**Egg palletizing robot arm: product brief**

**Who needs it and why**
- Egg packing stations stack full trays on pallets by hand. The work is heavy, and eggs get broken.
- We want a floor-standing six-axis robot arm, complete with its gripper and the stand under it.

**What it handles**
- A row of four stacks side by side: trays 300 mm square, six high, about 300 mm tall, 500 N in all. The pulp trays can't bear squeezing.
- Tray undersides have open channels, 100 mm apart and 30 mm high.
- Divider sheets of 1,200 × 900 mm, laid between layers with the same gripper.

**Targets**
- Payload 150 kg including the gripper, with its centre up to 300 mm ahead of the tool flange, for later grippers.
- Reach at the wrist centre: at least 2.5 m.
- Rows set down anywhere from 150 to 1,500 mm above the floor, 2 m from the robot's axis.
- Half a turn either way, with a mechanical stop at each end.
- 300 rows an hour.
- Footprint within 1.5 × 1.4 m; total mass under 2.7 t; placed by fork-lift.

**Must fit**
- Tool flange ISO 9409-1-125-6-M10.
- Our existing control cabinet, 400 V three-phase; compressed air at 6 bar; a concrete floor.

**Surroundings and safety**
- Egg dust, splashes of wash water, a fenced cell.
- The arm holds its place without power. One person can free any single joint by hand without standing in the arm's path.

**Making and cost**
- 100 a year. A middle-priced machine: cost matters, but less than uptime.
- The maker is an iron foundry with a machine shop. It pours iron up to 60 mm thick, and cannot lap gear teeth or peen springs itself.

---

**Eggs under the wrist**

I start at the eggs. Clamps would crush pulp trays, so I lift each row from below, with tines in the channels. Each stack gets three 10 mm stainless rods, twelve in all, standing 307 mm out of their blocks.

The direction of the tines matters more than their size. Pointing away from the robot, they would put the eggs about 400 mm ahead of axis 5: 500 N × 0.4 m = 200 N·m. I hang the fork 522 mm below the flange axis and point the tines back under the wrist. The eggs' centre then lies 158 mm behind the flange, 42 mm from axis 5, and asks only 21 N·m. Over 330 mm stays free between tines and wrist, enough for the stacks. The fork's lowest edge is 23 mm below the tines' tops, so it clears what the trays stand on.

The fork's back is free for dividers. Four hooks on two rocking shafts reach round the sheet's edges. A 12 mm cylinder stroke on a 45 mm lever swings them 15°. Without current they stay shut.

**Keeping weight off the elbow**

For 2.5 m of reach I take a shoulder 188 mm off axis 1, a 950 mm lower arm and an upper arm of 1,705 mm, 225 mm above the elbow.

A drive at the elbow would be simplest, but motor and reducer weigh 66 kg. That adds 66 × 9.81 × 0.95 = 620 N·m to axis 2. I put both drives on the shoulder line instead, facing each other in the turning frame's cheeks. One turns the lower arm; the other turns a 400 mm crank, which moves the upper arm through a parallel link rod. The price is a limit: with the two arms 65° out of square, the rod's lever has shrunk to 400 × cos 65° = 169 mm. The controller stops there, with buffers just beyond.

The crank's tail carries a cast-iron counterweight of about 245 kg, some 0.7 m behind the shoulder: 1.7 kN·m against the upper arm's own weight. It is 144 mm thick and the foundry pours only 60. So I core a 34 mm slot through its middle, which leaves layers of 52 and 58 mm, and bed a separately cast slab in it.

A second weight for axis 2 would add inertia to every swing. Two spring balancers do better. With the arm 85° forward, each pulls about 10.2 kN on a 256 mm lever, 5.2 kN·m together. The upper arm, wrist and payload, about 480 kg, ask 480 × 9.81 × 0.95 = 4.5 kN·m there, and the lower arm adds its own weight.

**What each axis gets**

- **Axis 1:** 19 N·m through 142:1 gives 2.2 kN·m after losses, 5.8 peak. With eggs 2 m out there are some 1,300 kg·m² to turn. The rated torque then reaches 100°/s in about a second, so half a turn takes 2.8 s. A crossed roller bearing takes the tilting moment.
- **Axes 2 and 3:** 19 N·m through 201:1 gives 3.13 kN·m rated and 7.8 peak, at 90°/s. The reducers' own bearings carry the arm.
- **Axes 4 and 5:** 62:1 and 64:1 give 770 and 760 N·m. The full payload 300 mm ahead asks 1,471 N × 0.5 m = 736 N·m. Whether the 24 N·m left at axis 5 carry the wrist's own overhang must be summed; if not, its motor must grow.
- **Axis 6:** a bought reducer of 87:1 gives 330 N·m.

The arm tube turns in two tapered roller bearings almost 900 mm apart. Just behind the front one it is 114 mm outside and 74 inside. The payload bends it there with 1,471 N × 1.5 m, or 18 MPa. Stiffness and room for cables set its size, not strength.

Axes 4 and 5 have spur stages between a casting and its lid. Boring every centre distance exactly would be dear, so each pinion shaft runs in two holders bored 0.3 mm off centre. A hexagon rod through the hollow shaft turns both alike. Turning them 45° shifts the shaft 0.21 mm and changes the backlash by about 0.15 mm. It is set from outside, with the lid on.

**A full circle that still ends**

A 32 mm lug meeting a fixed 60 mm block at 365 mm radius would lose 14° of the circle. I use a loose dog instead. The frame's lug pushes it over by 32° until the tang of its shaft meets a plate, so either end lies a degree past half a turn.

The shaft has a 42 mm waist that yields at 7.3 kN·m. Over 28° of twist that takes 7.3 × 0.49 = 3.6 kJ. With eggs 2 m out the robot brings ½ × 1,300 × 1.75² = 2.0 kJ. At full stretch and speed the rated payload alone, 300 mm ahead, brings ½ × 150 × 5.8² = 2.5 kJ and the arm about 2 kJ more. That is over what the shaft takes, so the motor's brake would have to help. Instead the waist must become thicker, to yield at 4.5 / 0.49 = 9.2 kN·m and a tenth more, as the arm's share is a guess: 10.1 kN·m. The frame's lug, the dog and all that holds the shaft have to be worked out again for that. A twisted shaft is replaced.

**Foundry, shop and bought parts**

At 100 a year patterns pay and dies don't. Base, frame, both arms, crank and link rod are sand cast in ductile iron, which stands shocks. Cores make base, frame and arms hollow, so the harness runs inside. As a rule castings get 1.2° of draft and 4 mm of stock on machined faces. The frame's two reducer seats are finished in one holding, as both links turn on one line.

The wrist fork is cast aluminium, to save weight far out; so is the rear cover. Flat covers and plinth plates are laser-cut, and the plinth is galvanised after welding. Pins and the arm tube are turned. Spur gears are hobbed in 16MnCr5, hardened and ground on their seats; lapping the teeth and peening the springs go outside.

I buy motors, reducers, bearings, seals, connectors and pneumatics. The three main reducers need flanges to order, which ties us to their maker.

**Cables, assembly and service**

The harness rises through a 60 mm guide on axis 1, climbs inside the lower arm and runs forward through the arm tube to plugs behind the wrist. The gripper's air hose and valve lead come out at the elbow and run outside from there, with a coil over the wrist.

The plinth is anchored first. Frame, motor 1, reducer, bearing and base are joined on their own and bolted to it. Crank and lower arm are hoisted between the cheeks, and the reducers go in from both sides. The upper arm is built on a bench, hung on two stub shafts and joined by the rod. Balancers, wrist, harness and gripper follow. Motor 1 lifts out under a sloping cover; motors 2 and 3 are open to the hand.

**Against the brief**

- **Payload:** met for eggs: with a gripper of about 40 kg they ask 91 × 9.81 × 1.9 = 1.7 kN·m of axis 3. With 150 kg held level at full length, 300 mm ahead, axis 3 needs about 1,471 N × 2.2 m = 3.24 kN·m, as the counterweight roughly cancels the arm. That is 4 % over its rating: missed for standing still, within the peak for moving. The counterweight must gain 110 / (9.81 × 0.7) = 16 kg for that, and more for an arm that points somewhat down, as arm and payload lie above the elbow and then pull harder. A sum with the finished weights must settle how much; the robot's mass gains it too.
- **Reach:** met. 188 + 950 sin 79° + 1,705 cos 14° + 225 sin 14° = 2,829 mm, within the 65° limit.
- **Set-down heights:** met. At 150 mm axes 2 and 3 stand at 36° and 53°, at 1,500 mm at 3° and 9°; with the fork drawn out of the trays, at 50° and 46°, and at 22° and 7°. All lie in range and within 65° of each other.
- **Dividers:** the hooks leave 5 mm beside each edge of a 1,200 mm sheet; to be tested.
- **Half a turn with stops:** range met. An overrun with eggs 2 m out is within the shaft's 3.6 kJ, to be tested. With 150 kg at full stretch and speed the stop alone falls short: missed until the shaft has its thicker waist and has stopped such an overrun in a test.
- **300 rows an hour:** two swings take 5.6 s of the 12 s; to be tested with eggs.
- **Footprint:** met, 1,330 × 1,220 mm over the floor rails.
- **Mass:** met by estimate, 2,410 kg; to be weighed. Hoops on both cheeks take a fork-lift's tines; their strength must be worked out.
- **Flange, 400 V, 6 bar, concrete floor:** flange met, six M10 on 125 mm; motors and cylinders suit 400 V and 6 bar. The buyer must still say whether the cabinet's drives give 13 A, 35 A at peak, and what the concrete bears; the pull on the ten M16 anchors must be worked out for it.
- **Holding and freeing:** freeing met, holding to be tested. Every motor has a spring-applied brake, and axis 3's must hold 3,240 / 201 = 16 N·m. The six release buttons sit outside the left cheek, beside the plane in which the arm falls. With the cabinet's 24 V alone they would be dead in a power cut, and a person caught by the arm would stay caught. So two 12 V batteries of 7 Ah, in series, come with the robot. They sit with their charger in a box beside the cabinet and then feed the buttons alone, through a diode. One brake takes 0.75 A: 7 / 0.75 = 9 hours, or half that from aged batteries, which are replaced every three years. The model leaves their box out, as it does the cabinet. Before anyone presses a button the arm must be slung or propped, or it can sink onto that person. Far forward without payload it can spring up instead, as the balancers' 5.2 kN·m outdo its own 4 or so: then it must be tied down.
- **Egg dust and wash water:** foam gaskets, lip seals and O-rings; to be tested. Guarding is left to the cell's fence.
- **Foundry limit:** met at the counterweight by the slab, and at the link rod by a 30 mm cored hole next to each eye: solid, it would be some 80 mm thick there, and so it is 59. The rod's worst load is a blow on the crank's buffer with the arms 66° out of square, just before the rod's own buffers help. 1,410 J over 3.5° peaks at about 46 kN·m, which on a lever shrunk to 163 mm makes some 285 kN. On the 3,900 mm² beside the hole that is 73 MPa, and at the hole's edge up to three times as much, where ductile iron bears 250. The rod's pins miss: 143 kN × 48 mm bends their 40 mm at some 1,090 MPa, far over yield. Its bearings bear about 90 kN at rest. Both must grow, or the buffer must give further. Other heavy places rely on risers or chills, to be tested. Missed at the crank, which is still some 80 mm thick behind its hub: there, and wherever else iron is over 60 mm, it must be cored out and its strength worked out again.
- **Cost and uptime:** not costed, nor is the life of gears, bearings and springs worked out; both must be before release.

Two more weak spots remain. The big polyurethane buffers of axis 3 are sized from typical stiffness and need a drop test. The motor pinions of axes 1 and 4 can't be set, so I accept 0.2 mm of backlash there.

**Still open**

- The model that follows doesn't yet have the stronger stop shaft, the heavier counterweight, the cored crank or a cure for the rod's pins and bearings.
- All four hold up its release.

design.py (build123d, millimetres) builds the pieces and their assembly, and ends with product, the parts list, where each made piece names the folder of its shop programs. Its other words: bodies: what moves as one, the first standing still; joins: how the copies of a body hold; joints: a tree, each at 0 in the pose drawn; stops: copies that meet at the end of a range; loops: pins that close a linkage; couples: gears, screws, belts and cables; springs: their two ends; cables: drawn only; order: each copy with the way it comes from, and how far; show: about six seconds of the product at work; stands: false if it is held, hung or bolted down; mounted: what a wall, door or bench holds; carries: the load of its use; yearly: how many are made in a year; spec: the ratings, loads, sizes and flows of such a product; drives: what moves each axis; tools: tool points with their payload; tolerances: datums, sizes and fits that matter, by piece. Part 1 of 7:

FILE: design.py
"""Six-axis palletizing robot with a parallel link and two spring balancers, on a plinth, with a fork for stacks of egg trays."""

import math
from functools import cache
from typing import NamedTuple

from build123d import *


X, Y, Z = Vector(1, 0, 0), Vector(0, 1, 0), Vector(0, 0, 1)
SIDES = (1, -1)  # left, right

# ---------------------------------------------------------------- axes

PLINTH_H = 250
SHOULDER_X, SHOULDER_Z = 188, 900
LOWER_ARM_L, CRANK_L = 950, 400
ELBOW_OFFSET, UPPER_ARM_L, WRIST_L = 225, 1705, 200
BASE_HEADING = 180
POSE = {1: -34, 2: 25, 3: 4, 4: 87, 5: -56, 6: -85}  # axis 3 counts from the level
# The controller also keeps axes 2 and 3 within 65 degrees of each other, and the gripper and its hose clear of the arm
RANGE = {1: (-180, 180), 2: (-70, 85), 3: (-28, 110), 4: (-300, 300), 5: (-120, 120), 6: (-300, 300)}

# ---------------------------------------------------------------- shop standards

DRAFT = math.tan(math.radians(1.2))
STOCK = 4  # on cast faces that are machined
LEAD_IN, BLEND = 0.6, 8
EDGE_BREAK = 0.3  # on cut edges that a hand meets
DOWEL_FLOAT = 0.4  # each way along a lid's slot
REAMED_POSITION, GROUND_POSITION = 0.02, 0.01  # zones for the holes of two round dowels that share a torque
DIAMOND_PLAY, DIAMOND_LAND, DIAMOND_ANGLE = 0.1, 2, 25  # of a diamond pin's head: under its hole, the width of its two lands, the slope of its flanks
REAM_STOCK, DRILL_POINT = 0.2, 0.3  # on the diameter; the cone of a 118 degree drill, in diameters
PLAY, WIDE_PLAY, SHRINK = 0.04, 0.2, 0.04  # at a pilot; at a large milled one; on a shrunk seat
RING_GRIP, RUBBER_GRIP, ACETAL_GRIP = (0.01, 0.03), 0.3, 0.15  # of small and of large bearing rings; of seals and grommets; of acetal in a steel ring
# Off each gear's teeth, and off a motor's pinion, whose centres cannot be set: its mesh has 0.2, of which pilots, set-ups and hardening take 0.18 at worst.
BACKLASH, PINION_BACKLASH = 0.05, 0.15
KEY_PLAY, RING_PLAY = 0.3, 0.03  # over a key; round a bearing ring that slides in
GASKET_T, GASKET_GAP, GASKET_SPACER = 6, 4, (6.4, 10)  # closed-cell EPDM foam, squeezed by a third down to its spacers
MARK = (4, 2)  # the drilled zero marks: each axis has a pair, which stand in line when it is at 0
PITCH = {3: 0.5, 4: 0.7, 5: 0.8, 6: 1, 8: 1.25, 10: 1.5, 12: 1.75, 14: 1, 16: 2, 24: 3, 32: 1.5}
CLEAR = {3: 3.4, 4: 4.5, 5: 5.5, 6: 6.6, 8: 9, 10: 11, 12: 13.5, 16: 17.5}
HEAD = {3: 5.5, 4: 7, 5: 8.5, 6: 10, 8: 13, 10: 16, 12: 18, 16: 24}  # ISO 4762
SOCKET = {3: 2.5, 4: 3, 5: 4, 6: 5, 8: 6, 10: 8, 12: 10, 16: 14}
COUNTERBORE = {6: 11, 8: 15, 10: 18, 12: 20, 16: 26}
KEY = {24: (8, 3), 19: (6, 2.5), 14: (5, 2)}  # DIN 6885: width, height over the shaft
O_RING, O_RING_ROOM = 2, (2.7, 1.5)  # cord; its recess, which it fills to 78 % when squeezed by 25 %
SHIM_T = 0.5  # nominal; each is chosen on assembly from 0.2 to 0.8
CLIP_T, CLIP_TAB, CLIP_W, CLIP_HOLE = 2.5, 2, 20, 9  # DIN 3016 with rubber lining: wall, tab, width, from the loop to its M8 screw


class Motor(NamedTuple):
    side: float
    length: float
    pilot: float
    circle: float
    screw: int
    shaft: int
    shaft_l: float
    plug: tuple  # distance from the flange, height; none where the motor has fixed leads
    flange: float = 12
    neck: float = 0  # how much further than usual the shaft's shoulder stands out
    hood: tuple = ()  # a low outlet that turns the leads to the rear: from, to, width, height


class Bearing(NamedTuple):
    bore: float
    outside: float
    width: float

    @property
    def journal(self):
        """The shaft that the inner ring is pressed on."""
        return self.bore + RING_GRIP[self.bore > 50]

    @property
    def seat(self):
        """The bore that the outer ring is pressed into."""
        return self.outside - RING_GRIP[self.outside > 50]

    @property
    def sliding_seat(self):
        """The bore that the outer ring is pushed into by hand."""
        return self.outside + RING_PLAY


class Connector(NamedTuple):
    """A heavy-duty panel connector. rows: (contacts, their diameter) for each row of its insert."""

    x: float
    cutout: tuple
    screws: tuple
    rows: list


class Holes(NamedTuple):
    """Holes whose mouths lie at spots and look along way. kind: plain, pointed (blind), reamed, reamed blind, tapped (blind) or tapped through. sink: a counterbore's diameter and depth. runout: pitches drilled past a blind thread."""

    name: str
    way: Vector
    spots: list
    d: float
    depth: float
    kind: str = "plain"
    sink: tuple = ()
    runout: float = 2


class Seat(NamedTuple):
    """A stepped bore: (diameter, depth, diameter that is open before machining) for each step. A step of depth 0 faces off the stock that lies over the centre."""

    name: str
    way: Vector
    centre: tuple
    steps: list
    over: float = 0


class Flat(NamedTuple):
    """A face that is milled right across."""

    name: str
    way: Vector
    centre: tuple
    length: float
    width: float
    over: float = STOCK


class Flank(NamedTuple):
    """A face that the side of an end mill makes, from way down to its lower edge, start to end. It looks along facing."""

    name: str
    way: Vector
    start: Vector
    end: Vector
    facing: Vector
    height: float
    bulge: float = 0
    over: float = 14

    def edge(self, gap=0):
        """The lower edge, or the line or arc that lies gap in front of it."""
        if not self.bulge:
            return Edge.make_line(self.start + self.facing * gap, self.end + self.facing * gap)
        crown = (self.start + self.end) / 2 + self.facing * self.bulge
        centre = Edge.make_three_point_arc(self.start, crown, self.end).arc_center
        return Edge.make_three_point_arc(*[point + (point - centre).normalized() * gap for point in (self.start, crown, self.end)])


class DowelSlot(NamedTuple):
    """A lid's blind slot for its second dowel. It points at the first, so that the distance between the two may stray."""

    name: str
    way: Vector
    first: Vector
    second: Vector
    width: float
    depth: float

    def mouth(self, inset=0):
        return Plane(self.second, x_dir=self.second - self.first, z_dir=self.way) * belt([(s * DOWEL_FLOAT, 0, self.width / 2) for s in SIDES], inset)


def on(way, x=0, y=0, z=0, turn=0):
    """A place whose z runs along way."""
    across = Y if abs(way.X) > 1e-6 else X
    return Location(Plane((x, y, z), x_dir=across, z_dir=way)) * Rot(0, 0, turn)


def at(place, x=0, y=0, z=0):
    return (place * Pos(x, y, z)).position


def along(place, way):
    return at(place, *way) - place.position


def polar(radius, angle, z=0):
    return Vector(radius * math.cos(math.radians(angle)), radius * math.sin(math.radians(angle)), z)


def circle(place, d, count, start=0):
    """The spots of a bolt circle."""
    return [at(place, *polar(d / 2, start + 360 * k / count)) for k in range(count)]


def corners(place, length, width):
    return [at(place, u * length / 2, v * width / 2) for u in SIDES for v in SIDES]


# Outlines are belts: rounds (u, v, radius), anticlockwise, joined by tangents; a negative radius is a hollow.
# Turned profiles are corners (diameter, z). Bolt circles are (diameter, count, first angle).

# ---------------------------------------------------------------- bought units

MAIN_MOTOR = Motor(142, 255, 130, 165, 10, 24, 40, (215, 16), 15)
ROLL_MOTOR = Motor(116, 250, 110, 130, 8, 24, 44, (180, 14), neck=4)
TILT_MOTOR = Motor(108, 275, 95, 115, 8, 19, 30, ())
TOOL_MOTOR = Motor(80, 190, 70, 90, 5, 14, 35, (), hood=(44, 68, 20, 8.5))
MOTOR_PILOT_H, MOTOR_SHOULDER, PINION_GRIP = 3.5, 6, 0.03
CRANK_BEARING = Bearing(80, 140, 26)  # 6216
ROD_BEARING = Bearing(40, 80, 28)  # BS2-2208
ELBOW_BEARING = Bearing(60, 95, 23)  # 32012
EYE_BEARING = Bearing(35, 55, 25)  # GE35
REAR_BEARING = Bearing(110, 150, 25)  # 32922
FRONT_BEARING = Bearing(120, 165, 29)  # 32924
TILT_BEARING = Bearing(100, 140, 20)  # 61920: it bears 41 kN at rest, and gets 24 with axes 4 and 5 both at their peaks
GEAR_BEARING = Bearing(20, 42, 12)  # NJ1004
GUIDE_SEAL, INPUT_SEAL, TUBE_SEAL, HUB_SEAL = Bearing(70, 85, 8), Bearing(42, 62, 8), Bearing(140, 165, 12), Bearing(65, 85, 10)  # DIN 3760
OIL_SEAL, ELBOW_SEAL = Bearing(120, 140, 12), Bearing(70, 95, 10)  # DIN 3760
# On the soft cable guide and arm tube the lips run on rings of 60 HRC, plunge-ground so that they have no lead.
GUIDE_TRACK, TUBE_TRACK, OIL_TRACK = Bearing(65, GUIDE_SEAL.bore - PLAY, 35), Bearing(130, TUBE_SEAL.bore, 18), Bearing(REAR_BEARING.bore - SHRINK, OIL_SEAL.bore, 18)
POWER_CABLE, BRAKE_LEAD, RESOLVER_LEAD = {1: 11, 2: 11, 3: 11, 4: 9, 5: 9, 6: 7}, 4, 5
LEAD_PITCH = {axis: (d + RESOLVER_LEAD) / 2 for axis, d in POWER_CABLE.items()}  # between a motor's three leads
AIR_HOSE, VALVE_LEAD, HOSE_LANE = 6, 5, 6
BRAKE_SUPPLY_LEAD, SIGNAL_LEAD, BUTTON_LEAD, EARTH_LEAD = 6, 7, 4, 5
EARTH_WASHER, EARTH_LUG_T, EARTH_LUG_END = Bearing(6.4, 14, 1.2), 1, (-20, 0, 3)

# ---------------------------------------------------------------- plinth

PLINTH_L, PLINTH_W, PLINTH_X = 1090, 980, -35
PLINTH_TOP_T, PLINTH_T, PLINTH_LIP = 25, 10, 6
PAD_D, PAD_T, GUIDE_SLEEVE = 110, 7, Bearing(25, 40, 18)  # under the three feet; sleeves locate the two rear ones
WALL_H = PLINTH_H - PAD_T - PLINTH_TOP_T - PLINTH_T
RAIL_W, RAIL_UNDER = 148, 28
RAIL_L, CROSS_RAIL_L = PLINTH_L + 2 * (RAIL_W - RAIL_UNDER), PLINTH_W - 2 * RAIL_UNDER
RAIL_X, RAIL_Y = (RAIL_L - RAIL_W) / 2, (CROSS_RAIL_L + RAIL_W) / 2
ANCHORS, ANCHOR_HOLE = (-600, -200, 200, 600), 18

# ---------------------------------------------------------------- base and axis 1

BASE_R, BASE_H, BASE_WALL, PIER_WALL = 410, 262, 30, 11
BASE_REAR_FOOT = [(-465, -228, 20), (-190, -320, 30), (-150, 345, 30), (-465, 420, 20)]
BASE_REAR_TOP = [(-350, -208, 20), (-190, -305, 30), (-150, 335, 30), (-350, 365, 20)]
BASE_PIER_FOOT = [(-480, -65, 18), (-340, -65, 18), (-340, 65, 18), (-480, 65, 18)]
BASE_NOSE_FOOT = [(330, -80, 25), (495, -80, 25), (495, 80, 25), (330, 80, 25)]
BASE_NOSE_TOP = [(340, -70, 25), (385, -70, 25), (385, 70, 25), (340, 70, 25)]
BASE_SLOPE = math.degrees(math.atan2(BASE_REAR_TOP[0][0] - BASE_REAR_FOOT[0][0], BASE_H + STOCK))
FEET = (831.4, 3, 0)  # a triangle of 720
FOOT_D, FOOT_H, FOOT_FACE, FOOT_T, FOOT_HOLE, FOOT_NICHE = 112, 95, 91, 30, 28, [(0, 0, 46), (150, 0, 110)]
RIB_T, RIB_Z = 20, 110
BASE_NOTCH, BASE_NOTCH_AT = (36, 60, 12), -73  # lets wash water out
WELL_R, WELL_UNDER, WELL_SEAT = 226, 160, 190
SLEW_D, SLEW_RACE, SLEW_BORE, SLEW_Z, SLEW_H, SLEW_STEP = 586, 520, 446, 285, 45, 5
SLEW_OUTER_BOLTS, SLEW_INNER_BOLTS = (556, 18, 10), (482, 18, 10)
CARRIER_D, CARRIER_O_RING, CARRIER_BOLTS = 290, 170, (230, 12, 15)
GREASE_DRAIN = (0, 76)  # under reducer 1
CASE_D, CASE_BODY_D, CASE_FLANGE_T, CASE_BOLTS = 440, 376, 30, (414, 12, 15)
DECK_Z, DECK_T, DECK_CHAMBER = SLEW_Z + SLEW_STEP, 60, (300, 40)
MOTOR_1_Z = DECK_Z + DECK_T - 4
SUN_D, SUN_BORE, SUN_PILOT, SUN_TOP, SUN_BOLTS = 124, 74, 84, 301, (106, 6, 0)
GUIDE_FLANGE, GUIDE_BORE, GUIDE_L, GUIDE_BOLTS = (110, 8), 60, 200, (92, 4, 45)
PANEL = Pos(BASE_REAR_FOOT[0][0] - BASE_REAR_FOOT[0][2], 215, -STOCK) * Rot(0, BASE_SLOPE, 0) * on(-X, z=145)
PANEL_SIZE, PANEL_WINDOW, PANEL_SCREWS, PANEL_T, COVER_T = (210, 190), (160, 150), (186, 166), 6, 3
POWER_SOCKET = Connector(-50, (36, 112), (32, 130), [(4, 4)] * 4 + [(3, 2.5)] * 4)  # size 24 B: 16 contacts of 40 A and 12 of 16 A
SIGNAL_SOCKET = Connector(10, (36, 86), (32, 103), [(2, 2.5)] * 8)  # size 16 B
SOCKETS = (POWER_SOCKET, SIGNAL_SOCKET)
AIR_INLET, GREASE_OUTLET, EARTH_STUD = (60, -35), (60, 0), (60, 35)
STOP_X, STOP_PLATE, STOP_SCREWS, STOP_POST = -415, (140, 25), (104, 116), (90, 63)  # side, height
STOP_PINS, STOP_PIN = [(47, -20), (47, 20)], (20, 45)  # they take the blow's shear into the base
DOG_X, DOG_T, DOG_SWING = -20, 25, 32
DOG_SHAPE = [(0, 0, 45), (61, -45, -30), (94, 0, 16), (61, 45, -30)]
# The stop shaft's waist yields at 7.3 kNm, before anything else does, and can twist 28 degrees while the dog bars the lug: 3.6 kJ.
STOP_SHAFT_D, STOP_WAIST, STOP_WAIST_R = 70, (42, 32, 78), 5  # the waist's diameter, from, to
STOP_TANG, STOP_SQUARE, STOP_HEAD_D, STOP_PLAY = 36, 46, 62, 0.4  # across the flats at the shaft's foot and head
DOG_WASHER = Bearing(17.5, 56, 5)  # ISO 7094
DOG_PROUD = 1.5  # over the shaft's end, so that the washer clamps a dog whose plate is 1 under size
STOP_LUG = [(365, 0, 16), (290, 0, 36)]
SPARE_STOPS = (672, 24, 7.5)  # threads for further stops that narrow axis 1's range, each shut by a screw

# ---------------------------------------------------------------- gears: (module, teeth)

MOTOR_PINION, CENTRE_GEAR = (2, 22), (2, 88)
FIRST_WHEEL, FIRST_PINION, MIDDLE_WHEEL = (2, 72), (2, 20), (2, 84)
LAST_PINION, ROLL_GEAR, TILT_GEAR = (2.5, 20), (2.5, 90), (2.5, 76)
BEVEL_PINION, BEVEL_WHEEL, BEVEL_FACE = (2, 14), (2, 56), 16
SLEW_RATIO, SHOULDER_RATIO, TOOL_RATIO = 35.6, 201, 87  # of the bought reducers


def apart(a, b):
    return a[0] * (a[1] + b[1]) / 2


def tip(gear):
    return gear[0] * (gear[1] + 2)


MOTOR_1_X = apart(MOTOR_PINION, CENTRE_GEAR)
GEAR_FLOOR, GEAR_LID = 20, 80  # between the bearings, in the gear case and in the wrist alike
LOW_PLANE, HIGH_PLANE, WHEEL_W, LAST_W, WHEEL_BORE = 22, 56, 20, 30, 30
MIDDLE_BORE, MIDDLE_SHRINK = 36, 0.08  # holds 1,000 Nm, three times the peak
GEAR_BUSH_D, GEAR_BUSH_L, ECCENTRIC, BEARING_RELIEF = 50, 17, 0.3, (38, 0.5)
CARTRIDGE_L, CARTRIDGE_FLANGE, CARTRIDGE_BOLTS = 15, (74, 5), (64, 3, 90)
CARTRIDGE_SWING = 45  # moves its shaft 0.21 either way, which gives or takes 0.15 of backlash
SETTING_HEX, SETTING_PLAY, SETTING_GRIP, SHAFT_BORE = 7, 0.05, 5.5, 10  # a rod through each pinion shaft; its end stands out for a spanner
END_FLOAT = 0.2  # of each pinion shaft between its bearings

# ---------------------------------------------------------------- turning frame, axes 2 and 3

FRAME_Z, FRAME_R, FRAME_RIM_Z, NECK_R, NECK_BORE_R = DECK_Z + SLEW_H, 320, 380, 225, 196
RIM_FLAT_Y, RIM_LAND_Y, RIM_LAND_Z = FRAME_R - 1.5, 269, FRAME_RIM_Z - 3  # a flat and a land each side, cut in one holding with the bearing face, are the datum for the cheeks
CHEEK = [(-95, 555, 40), (265, 555, 40), (SHOULDER_X, SHOULDER_Z, 218), (-62, 985, -40), (-103, 912, 34)]
CHEEK_IN, CHEEK_OUT, CHEEK_FACE, CHEEK_BOSS_R, FRAME_WALL = 150, 255, 265, 206, 20
ROOF_Z, HATCH_LEAN = 700, 14
HATCH = Pos(335, 0, ROOF_Z) * Rot(0, HATCH_LEAN, 0) * on(X, z=-95)
SADDLE = [(-300, 435), (90, ROOF_Z), (335, ROOF_Z), (335 - 200 * math.tan(math.radians(HATCH_LEAN)), ROOF_Z - 200), (480, ROOF_Z - 200), (480, 1250), (-300, 1250)]
FRAME_ROOM = [(-70, 552, 14), (262, 552, 14), (292, 666, 14), (100, 666, 14)]
CHEEK_ROOM = [(-92, 560, 20), (250, 560, 20), (300, 700, 20), (SHOULDER_X, SHOULDER_Z, -198), (-40, 895, 20), (-92, 895, 20)]
HATCH_SIZE, HATCH_WINDOW, HATCH_SCREWS = (286, 164), (236, 124), (262, 130)
SLOPE = Pos(SADDLE[1][0], 0, ROOF_Z) * Rot(0, -math.degrees(math.atan2(ROOF_Z - SADDLE[0][1], SADDLE[1][0] - SADDLE[0][0])), 0)
MOTOR_COVER, MOTOR_WINDOW = (-252, -8, -137, 137, 20), (-235, -45, -90, 90, 15)
MOTOR_COVER_SCREWS = [(x, s * 115) for x in (-30, -130, -230) for s in SIDES]
BRAKE_BOARD, BRAKE_BOARD_AT, BRAKE_BOARD_SCREWS = (110, 56), (-56, 28), (100, 40)
BRAKE_PLUGS, BUTTON_PLUG_ROW, BRAKE_PLUG_ROW, BRAKE_SUPPLY_AT = [16 * (k - 2.5) for k in range(6)], 12, -22, (-49, 0)
COUNTER_BOARD, COUNTER_BOARD_AT, COUNTER_BOARD_SCREWS = (100, 110), (60, 0), (88, 98)
BATTERY_AT, BATTERY_SCREWS, STANDOFF_L, BOARD_T = (-56, -34), 92, 14, 1.6
ANCHOR_R, BALANCER_Y = 260, 245  # the balancer's pin over the shoulder
EAR = [(110, 1050, 30), (266, 1050, 30), (SHOULDER_X + 74, 1128, -30), (SHOULDER_X, SHOULDER_Z + ANCHOR_R, 44), (SHOULDER_X - 74, 1128, -30)]  # parallel flanks for the vises
EAR_FACE, ANCHOR_PIN_D, ANCHOR_PIN_SUNK = 204, 45, 18
GLAND_AT, GLAND_D = (215, 600), 32
RELEASE_PANEL = on(Y, -29, CHEEK_OUT, 710)  # on the outside of the left cheek: whoever lets a brake go stands beside the plane that the arm falls in
RELEASE_SIZE, RELEASE_WINDOW, RELEASE_SCREWS = (64, 110), (40, 70), (44, 92)
BUTTONS = [(x, y) for x in (10, -10) for y in (-22, 0, 22)]
BUTTON_L, BUTTON_COLLAR, BUTTON_D, BUTTON_SUNK, BUTTON_TRAVEL = 24, (18, 7), 11, 3, 1.5
HARNESS_X, HARNESS_Y, HARNESS_SLOT = 150, -35, (36, 84)  # in the roof
HARNESS_ROWS, EARTH_ROW, HOSE_ROW, GROMMET_PITCH = {4: -26, 5: -5, 6: 13}, 22, 30, 10
# Polyurethane buffers (diameter, height), each met a degree past the range. The three in front stop the loaded arm from full speed, 640 J, by 95 degrees.
BUFFER, BUFFERS = (70, 70), [(298, y, ROOF_Z) for y in (-96, -24, 48)]
# Axis 3's low end and the link rod are met by blocks of 1 litre, each of which stops the loaded arm from full speed, 1,410 J at most, within 30 of stroke: 3.5 degrees at the crank, 5 at the link rod.
BLOCK_BUFFER, BUFFER_PLATE_T, BUFFER_SCREWS, BUFFER_WELL = (100, 180, 65), 8, (97, 2, 90), 15  # length, width and height with its steel plate
CRANK_LANDING = SLOPE * Pos(-308, 0, 0)  # where the crank's buffer meets the frame
BACK_STOP = Pos(SHOULDER_X, 36 - CHEEK_IN, SHOULDER_Z) * Rot(0, 27.5, 0) * Pos(-180, 0, -209)  # a ledge on the right cheek
BACK_STOP_LEDGE = (-35, 35, -28, 0, 6)
HUB_FACE, HUB_PILOT, HUB_BOLTS = 140, (220, 6), (170, 9, 10)
HUB_DOWEL, HUB_O_RING = (HUB_BOLTS[0], 1, 30), 200
OUTPUT_Y = HUB_FACE - HUB_PILOT[1]
REDUCER_D, REDUCER_BODY_D, REDUCER_RACE, REDUCER_FLANGE, REDUCER_L, REDUCER_BOLTS = 325, 278, 236, (71, 96), 101, (302, 12, 15)
HUB_SCREW_SEAT = 78
MOTOR_PLATE_D, MOTOR_PLATE_T, CHEEK_RECESS_D = 330, 25, 356
MOTOR_SEAT = REDUCER_FLANGE[1] + MOTOR_PLATE_T - 1
LIFT_PLATE, LIFT_PLATE_Z, LIFT_PLATE_T = (364, 146), 155, 12
LIFT_SCREWS = [polar(193, angle) for angle in (30, 75, 105, 150)]
HOOP_X, HOOP_Z, HOOP_L, HOOP_H, HOOP_BAR, HOOP_BEND = 115, 165, 285, 100, (15, 70), 30

# ---------------------------------------------------------------- lower arm, crank, rod, counterweight

LOWER_ARM = [(0, 0, 139), (235, 62, -100), (100, 146, 40), (412, 290, -300), (-600, 560, 705), (0, LOWER_ARM_L, 76), (609, 625, 705), (-396, 325, -300)]
TROUGH_FLOOR, TROUGH_WALL = -43, 20  # a trough in the lower arm's back holds two buffers and leaves the link rod room to squeeze them
TROUGH = [(-220, -120, 30), (-134, -120, 30), (-74, 75, -30), (-50, 255, -30), (TROUGH_FLOOR - 30, 312, 30), (TROUGH_FLOOR - 30, 640, 30), (-32, 690, -30), (-92, 770, 30), (-220, 770, 30)]
LINK_BUFFERS = [on(-X, TROUGH_FLOOR, 0, z, 90) for z in (370, LOWER_ARM_L - 370)]  # the link rod's eyes meet them when axes 2 and 3 are over 65 degrees apart
ARM_WALL, ARM_EDGE = 15, 22
ARM_FOOT_GAP = (-95, 25, 70)  # from y, to y, up to z
CRANK_NOTCH_Y, CRANK_NOTCH = 78, [(-230, -200, 20), (230, -200, 20), (230, 150, 20), (-230, 325, 20)]
ARM_FORK_Y, ARM_FORK = 100, [(-150, 670), (60, 830), (150, 830), (150, 1080), (-150, 1080)]
ELBOW_BORE, ELBOW_FLANGE, ELBOW_BOLTS = 70, (106, 10), (88, 6, 0)
ELBOW_CAP, ELBOW_BEARING_Y = (85, 7), 87
LUG_IN, LUG_OUT, LUG_FACE, PIN_D = 55, 92, 95, 50
PIN_HEAD = (64, 8)
CRANK_PARTING, CRANK_IN = 88, 84
CRANK_HUB = [(0, 0, 136), (-215, 130, -110), (-330, -15, 30), (-330, -45, 30)]
CRANK_BODY = [(-185, -76, 26), (-CRANK_L, 0, 58), (-535, -60, 18), (-578, -100, 14)]
CRANK_BUFFER = Rot(0, 1 - RANGE[3][0], 0) * Pos(-SHOULDER_X, 0, -SHOULDER_Z) * CRANK_LANDING * on(-Z, z=BLOCK_BUFFER[2])  # under the crank's tail
CRANK_BUFFER_BED = (-62, 62, 0, 36, 10)
CRANK_PLAN = [(150, CRANK_IN), (150, HUB_FACE - 2), (-150, HUB_FACE - 2), (-340, LUG_OUT), (-700, LUG_OUT), (-700, -LUG_OUT), (-335, -LUG_OUT), (-160, CRANK_IN)]
CRANK_CHANNEL = [(-515, -35, 20), (-358, -35, 20), (-290, 35, 20), (-515, 35, 20)]
CRANK_RELIEF = [(-CRANK_L, -55), (-270, 5), (-270, 100), (-CRANK_L, 100)]
CRANK_FLOOR, JOURNAL_SEAT = -66, (70, 28)
WEIGHT = Pos(-580, 0, -185) * Rot(0, 35, 0) * Rot(0, 0, 180)
WEIGHT_T, WEIGHT_SEAT, WEIGHT_PARTING, WEIGHT_OVERHANG = 144, 70, 130, 56
WEIGHT_PLAN = [(28, -380, 28), (170, -362, 42), (-125, 0, 508), (170, 362, 42), (28, 380, 28), (28, 232, 28), (46, 170, -20), (46, -170, -20), (28, -232, 28)]
WEIGHT_ARCH, WEIGHT_GROOVE = (-138, 303, 20), (250, 480, -57, 57, 20)
WEIGHT_GROOVE_Z = 97
# This foundry pours iron to walls of 60, so the weight's middle layer is cast apart and bedded in a slot that opens toward the crank
WEIGHT_SLOT, WEIGHT_RIM, SLAB_PLAY = (52, 86), 20, 3
WEIGHT_SCREWS = [(y, z) for y in (-118, 118) for z in (40, 107)]
CRANK_FLANGE_T, CRANK_FLANGE_Z = 35, (17, 133)
ROD_SHAPE = [(0, 0, 58), (149, 140, -120), (149, LOWER_ARM_L - 140, -120), (0, LOWER_ARM_L, 58), (-149, LOWER_ARM_L - 140, -120), (-149, 140, -120)]
ROD_FACE = 44
ROD_CORE = (82, 30)  # a cored hole beside each eye keeps the iron under 60 thick: distance from the eye's middle, diameter
CIRCLIP, CIRCLIP_GROOVE = Bearing(70, 83.4, 2.5), (83.5, 2.65)  # DIN 472 80

# ---------------------------------------------------------------- balancers; z runs from the elbow's eye down the rod

BALANCER_D, BALANCER_WALL, BALANCER_TUBE = 190, 5, (75, 610)
EYE_R, EYE_FOOT = 38, 45
CAP_T, LID_IN, LID_OUT, END_WASHER_T = 14, 8, 15, 7
PISTON_Z, PISTON_T, PISTON_ROD = 90, 16, (38, 28)  # with the arm upright
PISTON_ROD_L, ROD_PLUG = 537, (10, 12)
GUIDE_BUSH = (48, 40)
PISTON_COLLAR, PISTON_GUIDE_D = 6, 166
# 30 N/mm together: 1.9 kN with the arm upright, 10.2 kN and 745 MPa at the end of its range; solid at 97 degrees, after the buffers have stopped it.
OUTER_SPRING, INNER_SPRING, SPRING_FREE = (172, 16, 8.5), (132, 12, 11.5), 560  # outside, wire, active coils


def balancer_length(angle):
    return math.sqrt(LOWER_ARM_L**2 + ANCHOR_R**2 - 2 * LOWER_ARM_L * ANCHOR_R * math.cos(math.radians(angle)))


STROKE = balancer_length(POSE[2]) - balancer_length(0)
SPRING_Z = PISTON_Z + PISTON_T + STROKE
SPRING_L = BALANCER_TUBE[1] - LID_IN - SPRING_Z

# ---------------------------------------------------------------- upper arm and axis 4

HOUSING_REAR, HOUSING_NOSE, HOUSING_WALL = -190, 740, 12
HOUSING_ROWS = [(HOUSING_REAR + 1, 120, 122, 70), (-40, 117, 119, 64), (170, 108, 109, 58), (460, 99, 100, 62), (HOUSING_NOSE + STOCK, 97, 97, 88)]  # x, half width, half height, corner
HOUSING_ROOM = [(-150, 119, 121, 69), *HOUSING_ROWS[1:4], (675, 97, 97, 82)]
TAIL = [(0, 0, 70), (150, 160, 20), (-165, 160, 20), (-205, 95, -20), (-330, 45, 30), (-CRANK_L, 0, 58), (-290, -86, -75), (-125, -86, -75)]
TAIL_WEB, TAIL_ROOF = [(-245, 25, 10), (-245, 58, 10)], 98
HOSE_EAR = [(420, 300, 14), (420, 356, 12)]
SIDE_RIB, SIDE_RIB_Y, SIDE_RIB_LEAN = [(205, ELBOW_OFFSET + 5, 66), (600, ELBOW_OFFSET, 42)], 124, 1.7  # along the left side
INSPECTION_BOSS = (330, -110, ELBOW_OFFSET + 15)
NOSE_LUG_X, NOSE_LUG_Y, NOSE_LUG_ROOT = (720, 738), 32, 97.5  # two tooling lugs leave a small flat each
HOSE_EYE_Z, MOTOR_4_WAY, CABLE_WAY_D = 353, (70, 76), 28
TUBE_BORE, TUBE_END, TUBE_NOSE = 74, -204, 748
BEARING_PROUD = 6  # the rear bearing centres the gear case
FRONT_BEARING_X = 695
OIL_SEAL_X, REAR_CORE_D = -157, 130  # the seal keeps axis 4's oil with its gears and the rear bearing
TUBE_REAR_BOLTS, TUBE_FRONT_BOLTS = (92, 12, 15), (108, 12, 15)
EXTENDER_X, EXTENDER_D, EXTENDER_BORE, EXTENDER_WALL = 744, 194, 162, 24
NECK_X, NECK_FLANGE_T, NECK_PILOT_H, NECK_BOLTS = 960, 14, 4, (179, 12, 15)
NECK_WAIST, NECK_BORE = 148, 130  # a driver 30 across stands in line with the flanges' screws
PLUG_PLATE_D, PLUG_PLATE_BOLTS, COUPLER_ROWS, COUPLER_PITCH = 156, (143, 3, 30), {5: 22, 6: -22}, 30
# The gear case has z to the rear, x to the left and y down.
LAST_SHAFT = polar(apart(ROLL_GEAR, LAST_PINION), 165)
FIRST_SHAFT = LAST_SHAFT + polar(apart(MIDDLE_WHEEL, FIRST_PINION), 216)
MOTOR_4 = FIRST_SHAFT + polar(apart(FIRST_WHEEL, MOTOR_PINION), 100)
GEAR_CASE = [(0, 0, 136), (MOTOR_4.X, MOTOR_4.Y, 82), (FIRST_SHAFT.X, FIRST_SHAFT.Y, 96)]
GEAR_ROOM = [(0, 0, 120), (LAST_SHAFT.X, LAST_SHAFT.Y, 90), (MOTOR_4.X, MOTOR_4.Y, 40), (FIRST_SHAFT.X, FIRST_SHAFT.Y, 80)]
GEAR_CASE_BOLTS, LID_T = (196, 8, 22.5), 15
COVER_Z, COVER_H, COVER_WALL = GEAR_LID + LID_T, 42, 6
HOOD_ROWS = [(COVER_Z + 10, 88, -122, 128), (190, 76, -84, 125), (255, 62, -10, 122)]  # z, half width, top, bottom
COVER_SCREWS = [(104, 0), (-125, 100), (-125, -78), (-272, 15)]

# ---------------------------------------------------------------- wrist

FORK_REAR, FORK_CROTCH, FORK_IN = -360, -148, 73
WRIST_GEARS_Y, CABLE_SIDE_Y = 78, 122
GEAR_SIDE_Y, TILT_BEARING_Y = WRIST_GEARS_Y + GEAR_LID, WRIST_GEARS_Y + GEAR_FLOOR
LAST_SHAFT_X = -apart(TILT_GEAR, LAST_PINION)
CROSS_SHAFT_X = LAST_SHAFT_X - apart(MIDDLE_WHEEL, FIRST_PINION)
FORK_CHEEK = [(0, 0, 118), (LAST_SHAFT_X, 0, 108), (-245, 32, 50), (-245, -32, 50), (LAST_SHAFT_X, 0, 108)]
FORK_CLAMP_AT, FORK_CLAMP_FLAT = Vector(-312, 50, 78), 16  # the tooling holes start on cast flats
FORK_RIM, WRIST_COVER_INSET, WRIST_PLUGS = 16, 3, (30, -172)
GEAR_COVER, CABLE_COVER = (20, 10), (10, 6)  # thickness, edge radius
GEAR_COVER_SCREWS, GEAR_COVER_DOWELS, CABLE_COVER_SCREWS = (12, 1 / 24), (2, 1 / 12), 6
MOTOR_5_X, BEVEL_ROOM_D, BEVEL_FLOOR, BEVEL_BACK = -320, 128, -40, 40
TILT_FACE, TILT_SIDE, TILT_PILOT, TRUNNION_BOLTS, TRUNNION_BORE = 95, 70, 3, (76, 8, 22.5), 40
TILT_SHAPE = [(0, 0, 66), (-88, 28, 30), (-88, -28, 30)]
TILT_ROOM = (90, 16, -106)  # side, corner, rear end
LEAD_CHANNEL = (24, 6)  # width and depth; motor 6's outlet and leads slide along it to the trunnion
TOOL_REDUCER_D, TOOL_REDUCER_L, TOOL_OUTPUT_D, TOOL_OUTPUT_L, TOOL_PILOT = 140, 55, 100, 62, 116
TOOL_REDUCER_BOLTS, TOOL_OUTPUT_BOLTS, TOOL_OUTPUT_DOWEL, ADAPTER_T = (128, 8, 22.5), (62, 10, 0), (84, 1, 18), 15
FLANGE_D, FLANGE_PILOT, FLANGE_BOLTS, FLANGE_DOWEL = 160, (80, 8), (125, 6, 0), polar(62.5, 90)  # ISO 9409-1-125-6-M10
FLANGE_T = WRIST_L - TILT_FACE - ADAPTER_T - TOOL_OUTPUT_L

# ---------------------------------------------------------------- gripper; x runs out of the flange

MOUNT_SIZE, MOUNT_T = (250, 220), 12
GRIPPER_W, GRIPPER_TOP, BOX, BOX_WALL, BOX_R = 1200, 110, 40, 2, 4
UPRIGHT_L, UPRIGHTS, SHOE_T = 554, (-580, -95, 95, 580), 6
BACK_PLATE, BACK_PLATE_T = (-500, -130), 2
BAR_D, BARS_X, BAR_Z = 18, (29, 61), -522
CARRIERS, CARRIER_T = (-588, -95, 95, 588), 8
TRAY, STACKS = 300, 4
TINES = [TRAY * (stack - (STACKS - 1) / 2) + y for stack in range(STACKS) for y in (-100, 0, 100)]
TINE_D, TINE_L, TINE_THREAD, TINE_SEAT, TINE_CHAMFER = 10, 335, 14, 15, 1.5
TINE_END = BARS_X[0] - BAR_D / 2
BLOCK_X, BLOCK_W, BLOCK_H = (-8, 78), 30, 30
HOOK_SHAFT_AT, HOOK_SHAFT_D, HOOK_SHAFT_Z = (78, 610), 20, (-348, 90)
HOOKS_Z, HOOK_D, HOOK_L, HOOK_TOE, HOOK_BEND, HOOK_TAIL = (20, -331), 10, 210, 35, 15, 22
LUGS_Z, LUG_T, BUSH_D, BUSH_L, BUSH_RIM = (66, -318), 8, 23, 11.5, 1.5
SET_COLLAR, SET_SCREW_L = Bearing(HOOK_SHAFT_D, 32, 14), 8  # DIN 705 A 20
LEVER_L, LEVER_T, LEVER_Z = 45, 12, LUGS_Z[0] + LUG_T + BUSH_RIM + 0.1
CYLINDER_BORE, CYLINDER_STROKE, CYLINDER_L, CYLINDER_EYE_H, CYLINDER_PORTS, CYLINDER_PORT_H = 20, 12, 190, 30, (45, 120), 42
HOOK_SWING, HOOK_FLATS = 15, 15
VALVE_Z, VALVE_SCREWS, VALVE_H, VALVE_PORTS = -88, 80, 46, [11 * (k - 2.5) for k in range(6)]
RAIL_TIES, NECK_TIES = (-330, -160, 160, 330), (-500, -445)
HOSE_COIL, HOSE_COIL_AT = (26, 50, 4), Pos(-335, 15, 160) * Rot(0, 0, 35) * on(X)  # radius, pitch, turns; over the wrist


# ================================================================ shapes that several pieces use


def belt(rounds, inset=0):
    """The sketch inside a belt."""
    rounds = [(Vector(u, v), r - inset) for u, v, r in rounds]
    ahead = rounds[1:] + rounds[:1]
    leaves = [math.degrees(math.atan2((b - a).Y, (b - a).X) - math.acos((r - s) / (b - a).length)) for (a, r), (b, s) in zip(rounds, ahead)]
    with BuildSketch() as sketch:
        with BuildLine():
            for k, ((a, r), (b, s)) in enumerate(zip(rounds, ahead)):
                sweep_angle = (leaves[k] - leaves[k - 1]) % 360 - 360 * (r < 0)
                ThreePointArc(*[a + polar(r, leaves[k - 1] + sweep_angle * share) for share in (0, 0.5, 1)])
                Line(a + polar(r, leaves[k]), b + polar(s, leaves[k]))
        make_face()
    return sketch.sketch.face()


def oblong(u0, u1, v0, v1, r):
    return [(u0 + r, v0 + r, r), (u1 - r, v0 + r, r), (u1 - r, v1 - r, r), (u0 + r, v1 - r, r)]


def centred(length, width, r):
    return oblong(-length / 2, length / 2, -width / 2, width / 2, r)


def lofted(plane, sections, edges=(0, 0), ruled=True):
    """A solid through belts (height, rounds, inset), with the edges of its two ends rounded."""
    with BuildPart() as part:
        loft([plane.offset(height) * belt(rounds, inset) for height, rounds, inset in sections], ruled=ruled)
        for (height, *_), radius in zip((sections[0], sections[-1]), edges):
            if radius:
                end = min(part.faces().filter_by(plane), key=lambda f: abs(plane.to_local_coords(f.center()).Z - height))
                fillet(end.edges(), radius)
    return part.part


def slab(rounds, y0, y1, edge=0, parting=0, inset=0, draft=DRAFT):
    """A side outline (x, z) from y0 to y1, with draft both ways from the parting."""
    levels = [y0, parting, y1] if draft and y0 < parting < y1 else [y0, y1]
    return lofted(Plane.XZ, [(-y, rounds, inset + draft * abs(y - parting)) for y in levels], (edge, edge))


def prism(plane, points, low, high):
    with BuildPart() as part:
        with BuildSketch(plane.offset(low)):
            Polygon(*points, align=None)
        extrude(amount=high - low, dir=plane.z_dir)
    return part.part


def post(place, d, height, mode=Mode.ADD, draft=0):
    """Adds or cuts a round boss that stands on place."""
    with Locations(place):
        if draft:
            Cone(d / 2 + draft * height, d / 2, height, align=(Align.CENTER, Align.CENTER, Align.MIN), mode=mode)
        else:
            Cylinder(d / 2, height, align=(Align.CENTER, Align.CENTER, Align.MIN), mode=mode)


def block(x0, x1, y0, y1, z0, z1, mode=Mode.ADD, place=Location()):
    with Locations(place * Pos(x0, y0, z0)):
        Box(x1 - x0, y1 - y0, z1 - z0, align=Align.MIN, mode=mode)


def broken(profile, edge=LEAD_IN):
    """A turned profile as (radius, z), with its square outside corners chamfered."""
    points = [Vector(d / 2, z) for d, z in profile]
    sense = sum(a.cross(b).Z for a, b in zip(points, points[1:] + points[:1]))
    result = []
    for before, corner, after in zip(points[-1:] + points, points, points[1:] + points[:1]):
        a, b = corner - before, after - corner
        size = min(edge, 0.4 * a.length, 0.4 * b.length)
        if size and corner.X and a.cross(b).Z * sense > 0 and abs(a.dot(b)) < 1e-6:
            result += [corner - a.normalized() * size, corner + b.normalized() * size]
        else:
            result.append(corner)
    return [(p.X, p.Y) for p in result]


def turned(profile, edge=LEAD_IN):
    with BuildPart() as part:
        with BuildSketch(Plane.XZ):
            Polygon(*broken(profile, edge), align=None)
        revolve(axis=Axis.Z)
    return part.part


def stepped(start, outside, inside=((0, None),)):
    """A turned profile from steps (diameter, up to z); the last inside step runs to the end."""
    def run(steps):
        ends = [outside[-1][1] if z is None else z for _, z in steps]
        return [(d, z) for (d, _), z0, z1 in zip(steps, [start] + ends, ends) for z in (z0, z1)]

    return run(outside) + run(inside)[::-1]


def sleeve(bore, outside, z0, z1):
    return stepped(z0, [(outside, z1)], [(bore, None)])


def mouths(seat):
    """The edges of a seat that get a lead-in, as (diameter, depth)."""
    tops = [0] + [depth for _, depth, _ in seat.steps]
    wider = [math.inf] + [d for d, _, _ in seat.steps]
    return [(d, top) for (d, depth, _), top, last in zip(seat.steps, tops, wider) if depth > top and last > d + 4]


def cutters(cut):
    """The room that a seat, a flat, a flank, a slot or a set of holes takes."""
    if isinstance(cut, DowelSlot):
        return [Solid.extrude(cut.mouth(), -cut.way * cut.depth)]
    if isinstance(cut, Flank):
        near, far = cut.edge(), cut.edge(cut.over)
        return [Solid.extrude(Face(Wire([near, far, *(Edge.make_line(near @ end, far @ end) for end in (0, 1))])), cut.way * cut.height)]
    if isinstance(cut, Flat):
        return [on(cut.way, *cut.centre) * Solid.make_box(cut.length, cut.width, cut.over + 1, Plane((-cut.length / 2, -cut.width / 2, 0)))]
    if isinstance(cut, Seat):
        top, profile = -cut.over - 1, []
        for d, depth, _ in cut.steps:
            mouth = max(top, 0)
            if (d, mouth) in mouths(cut):
                profile += [(d + 2 * LEAD_IN, -top), (d + 2 * LEAD_IN, -mouth), (d, -mouth - LEAD_IN)]
            else:
                profile.append((d, -top))
            profile.append((d, -depth))
            top = depth
        return [on(cut.way, *cut.centre) * turned(list(dict.fromkeys([(0, cut.over + 1), *profile, (0, -top)])), 0)]
    steps = [(cut.sink[0], -cut.sink[1])] if cut.sink else []
    steps.append((cut.d, -cut.depth))
    if cut.kind == "tapped":
        steps.append((cut.d - PITCH[cut.d], -cut.depth - cut.runout * PITCH[cut.d]))
    profile = stepped(0.5, steps)
    if cut.kind == "pointed":
        profile[-2] = (0, -cut.depth - DRILL_POINT * cut.d)
    hole = turned(profile, 0)
    return [on(cut.way, *spot) * hole for spot in cut.spots]


def machine(*cuts):
    """Cuts seats, flats and holes into the part that is being built."""
    if cuts:
        add([room for cut in cuts for room in cutters(cut)], mode=Mode.SUBTRACT)


def screw_holes(name, way, spots, size, depth, sunk=0):
    return Holes(name, way, spots, CLEAR[size], depth, sink=(COUNTERBORE[size], sunk) if sunk else ())


def dowel_holes(way, spots, d, depth, kind="reamed blind"):
    return Holes("dowel holes", way, spots, d, depth, kind)


def hole_and_slot(way, spots, d, depth):
    """Where a lid goes over its two dowels."""
    return Holes("dowel", way, spots[:1], d, depth, "reamed"), DowelSlot("dowel slot", way, *spots, d, depth)


def zero_mark(way, x, y, z):
    return Holes("zero mark", way, [(x, y, z)], *MARK, "pointed")


def earth_point(way, x, y, z):
    """The paint is kept off its face, which is ground bright and greased"""
    return Holes("earth thread", way, [(x, y, z)], 6, 12, "tapped")


def o_ring_recess(d, cored=0, top=0):
    """A step of a seat, for an O-ring of bore d that the next piece's face squeezes."""
    return d + 2 * O_RING_ROOM[0], top + O_RING_ROOM[1], cored


def rim_spots(place, rounds, inset, shares):
    rim = belt(rounds, inset).outer_wire()
    return [at(place, *(round(c) for c in rim.position_at(share))) for share in shares]


def thinning(gear):
    return PINION_BACKLASH if gear == MOTOR_PINION else BACKLASH


def flank(module, teeth):
    """One flank of a 20 degree involute tooth, root to tip, as (radius, degrees from the tooth's middle)."""
    pitch = module * teeth / 2
    base, root = pitch * math.cos(math.radians(20)), pitch - 1.25 * module

    def involute(radius):
        angle = math.acos(min(base / radius, 1))
        return math.tan(angle) - angle

    start = max(base, root)
    radii = [root] * (root < base) + [start + (pitch + module - start) * share for share in (0, 0.45, 1)]
    return [(r, math.degrees((math.pi * module / 2 - thinning((module, teeth))) / (2 * pitch) + involute(pitch) - involute(r))) for r in radii]


def toothed(blank, gear, *cuts):
    """A gear: the blank's hub with its holes, and a rim of teeth where the blank has the tip diameter. A tooth lies on +x."""
    module, teeth = gear
    side = flank(module, teeth)
    root = 2 * side[0][0]
    z0, z1 = [z for d, z in blank if d == tip(gear)]
    rising, falling = ([polar(r, s * angle) for r, angle in side] for s in (-1, 1))
    with BuildLine() as tooth:
        for points in (rising, falling):
            ThreePointArc(*points[-3:])
            if len(points) > 3:
                Line(*points[:2])
        Line(rising[-1], falling[-1])
        Line(falling[0], rising[0].rotate(Axis.Z, 360 / teeth))
    outline = Wire([edge.rotate(Axis.Z, 360 * k / teeth) for k in range(teeth) for edge in tooth.edges()])
    with BuildPart() as part:
        add(turned([(root - 1 if d == tip(gear) else d, z) for d, z in blank]))
        machine(*cuts)
        extrude(Pos(0, 0, z0) * Face(outline, [Wire.make_circle(root / 2 - 1.5)]), z1 - z0, dir=Z)
    return part.part


def cut_keyway(shaft, z0, z1):
    width, height = KEY[shaft]
    block(0, shaft / 2 + height + KEY_PLAY, -width / 2, width / 2, z0, z1, Mode.SUBTRACT)


def plate(length, width, thickness, radius=0, holes=(), d=0, edge=0):
    with BuildPart() as part:
        with BuildSketch():
            RectangleRounded(length, width, radius) if radius else Rectangle(length, width)
            if holes:
                with Locations(*holes):
                    Circle(d / 2, mode=Mode.SUBTRACT)
        extrude(amount=thickness)
        if edge:
            chamfer([rim for face in part.faces().filter_by(Plane.XY) for rim in face.outer_wire().edges()], edge)
    return part.part


def gasket(outline, window, screws):
    with BuildPart() as part:
        with BuildSketch():
            add(belt(outline))
            add(belt(window), mode=Mode.SUBTRACT)
            with Locations(*screws):
                Circle(GASKET_SPACER[1] / 2, mode=Mode.SUBTRACT)
        extrude(amount=GASKET_T)
    return part.part


def leads(axis):
    """A motor's leads, as (diameter, side)."""
    return (POWER_CABLE[axis], 0), (BRAKE_LEAD, -1), (RESOLVER_LEAD, 1)


def flat_ring(bore, outside, thickness, holes=(), d=0):
    with BuildPart() as part:
        post(Pos(), outside, thickness)
        Hole(bore / 2)
        if holes:
            with Locations(*holes):
                Hole(d / 2)
    return part.part


# ================================================================ plinth

PLINTH_THREADS = Holes("foot threads", Z, circle(Pos(-PLINTH_X, 0, PLINTH_TOP_T), *FEET), 24, PLINTH_TOP_T, "tapped through")
PLINTH_EARTH = earth_point(Z, -540 - PLINTH_X, 330, PLINTH_TOP_T)


def make_plinth_top():
    with BuildPart() as part:
        add(plate(PLINTH_L, PLINTH_W, PLINTH_TOP_T, 10, [(-PLINTH_X, 0)], 200, EDGE_BREAK))  # the middle hole drains the zinc bath
        machine(PLINTH_THREADS, PLINTH_EARTH)
    return part.part


PAD_SEAT = Seat("face and sleeve seat", Z, (0, 0, PAD_T), [(PAD_D + 10, 0, 36), (GUIDE_SLEEVE.outside, PAD_T + 0.5, 36)], 1)
SLEEVE_PROFILE = stepped(0, [(GUIDE_SLEEVE.outside + SHRINK, PAD_T), (GUIDE_SLEEVE.outside - 2 - PLAY, GUIDE_SLEEVE.width)], [(GUIDE_SLEEVE.bore, None)])


def make_plinth_pad():
    with BuildPart() as part:
        post(Pos(), PAD_D, PAD_T)
        machine(PAD_SEAT)
    return part.part


def make_guide_sleeve():
    return turned(SLEEVE_PROFILE)


def make_plinth_side():
    return plate(PLINTH_L - 2 * PLINTH_LIP, WALL_H, PLINTH_T)


def make_plinth_end():
    return plate(PLINTH_W - 2 * (PLINTH_LIP + PLINTH_T), WALL_H, PLINTH_T)


def make_floor_rail():
    return plate(RAIL_L, RAIL_W, PLINTH_T, holes=[(x, 0) for x in ANCHORS], d=ANCHOR_HOLE, edge=EDGE_BREAK)


def make_cross_rail():
    return plate(CROSS_RAIL_L, RAIL_W, PLINTH_T, holes=[(0, 0)], d=ANCHOR_HOLE, edge=EDGE_BREAK)


# ================================================================ base

DECK_UNDER = BASE_H - BASE_WALL

SLEW_HOLES = Holes("bearing screws", -Z, circle(Pos(0, 0, DECK_UNDER), *SLEW_OUTER_BOLTS), CLEAR[12], SLEW_Z - DECK_UNDER, sink=(24, 2))
CARRIER_HOLES = screw_holes("reducer screws", -Z, circle(Pos(0, 0, WELL_UNDER), *CARRIER_BOLTS), 16, WELL_SEAT - WELL_UNDER)
GUIDE_THREADS = Holes("cable guide threads", -Z, circle(Pos(0, 0, WELL_UNDER), *GUIDE_BOLTS), 6, 14, "tapped")
STOP_THREADS = Holes("stop threads", Z, corners(Pos(STOP_X, 0, BASE_H), *STOP_SCREWS), 12, 23, "tapped", runout=1.4)
STOP_PIN_SEATS = dowel_holes(Z, [(STOP_X + x, y, BASE_H) for x, y in STOP_PINS], STOP_PIN[0], STOP_PIN[1] - STOP_PLATE[1])
SPARE_STOP_THREADS = Holes("spare stop threads", Z, circle(Pos(0, 0, BASE_H), *SPARE_STOPS), 10, 18, "tapped")
DRAIN_THREAD = Holes("grease drain", -Z, [(*GREASE_DRAIN, WELL_UNDER)], 12, WELL_SEAT - WELL_UNDER, "tapped through")
BASE_MARK = zero_mark(Z, STOP_LUG[0][0] - STOP_LUG[0][2], 0, BASE_H)
PANEL_THREADS = Holes("connector plate threads", along(PANEL, Z), corners(PANEL, *PANEL_SCREWS), 6, 12, "tapped")
BASE_EARTH = earth_point(along(PANEL, Z), *at(PANEL, 140, 75))
BASE_CLIP_THREAD = Holes("harness clip thread", -Z, [(-195, 30, WELL_UNDER + 2)], 8, 12, "tapped")
BASE_CLAMP_HOLES = Holes("tooling holes", Z, circle(Pos(0, 0, BASE_H), 690, 4, 45), 9, BASE_WALL)
BASE_CUTS = [
    Flat("underside", -Z, (10, 15, 0), 1040, 880),
    Seat("under the well", -Z, (0, 0, WELL_UNDER), [(CARRIER_D, 0, 60), o_ring_recess(GUIDE_SEAL.bore, 60), (GUIDE_SEAL.bore, 41, 60)], STOCK),
    SLEW_HOLES,
    CARRIER_HOLES,
    GUIDE_THREADS,
    BASE_CLIP_THREAD,
    Seat("bearing seat", Z, (0, 0, SLEW_Z + 4), [(SLEW_D + 30, 0, SLEW_RACE), (SLEW_D + WIDE_PLAY, 4, SLEW_RACE)], STOCK),
    Seat("reducer seat", Z, (0, 0, WELL_SEAT + 6), [(CARRIER_D + 50, 0, 60), (CARRIER_D, 6, 60), (CARRIER_O_RING + 2 * O_RING, 6 + O_RING_ROOM[1], 60)], STOCK),
    *[Seat("washer face", Z, spot, [(56, 0, FOOT_HOLE)], FOOT_H + 3 - FOOT_FACE) for spot in circle(Pos(0, 0, FOOT_FACE), *FEET)],
    *[Seat("guide sleeve seat", -Z, spot, [(GUIDE_SLEEVE.outside - 2, GUIDE_SLEEVE.width - PAD_T + 2, FOOT_HOLE)]) for spot in circle(Pos(), *FEET)[1:]],
    STOP_THREADS,
    SPARE_STOP_THREADS,
]


def base_body(inset, top):
    """Drum, sloping rear and the stop's pier, or the room inside them."""
    edge, pier = (0, PIER_WALL) if inset else (14, 0)
    with BuildPart() as part:
        post(Pos(0, 0, -STOCK), 2 * (BASE_R - inset) - 16, top + STOCK, draft=0.03)
        fillet(part.edges().sort_by(Axis.Z)[-1], 18)
        add(lofted(Plane.XY, [(-STOCK, BASE_REAR_FOOT, 0), (BASE_H, BASE_REAR_TOP, 0)], (0, edge)) if not inset else base_rear_room())
        add(lofted(Plane.XY, [(-STOCK, BASE_PIER_FOOT, pier), (top, BASE_PIER_FOOT, pier + 6)], (0, edge * 0.6)).moved(Pos(pier, 0, 0)))
    return part.part


def base_rear_room():
    foot, top = ([(x + BASE_WALL + shift, y - math.copysign(BASE_WALL, y), r) for x, y, r in rounds] for rounds, shift in ((BASE_REAR_FOOT, 2), (BASE_REAR_TOP, -8)))
    return lofted(Plane.XY, [(-STOCK, foot, 0), (DECK_UNDER, top, 0)])
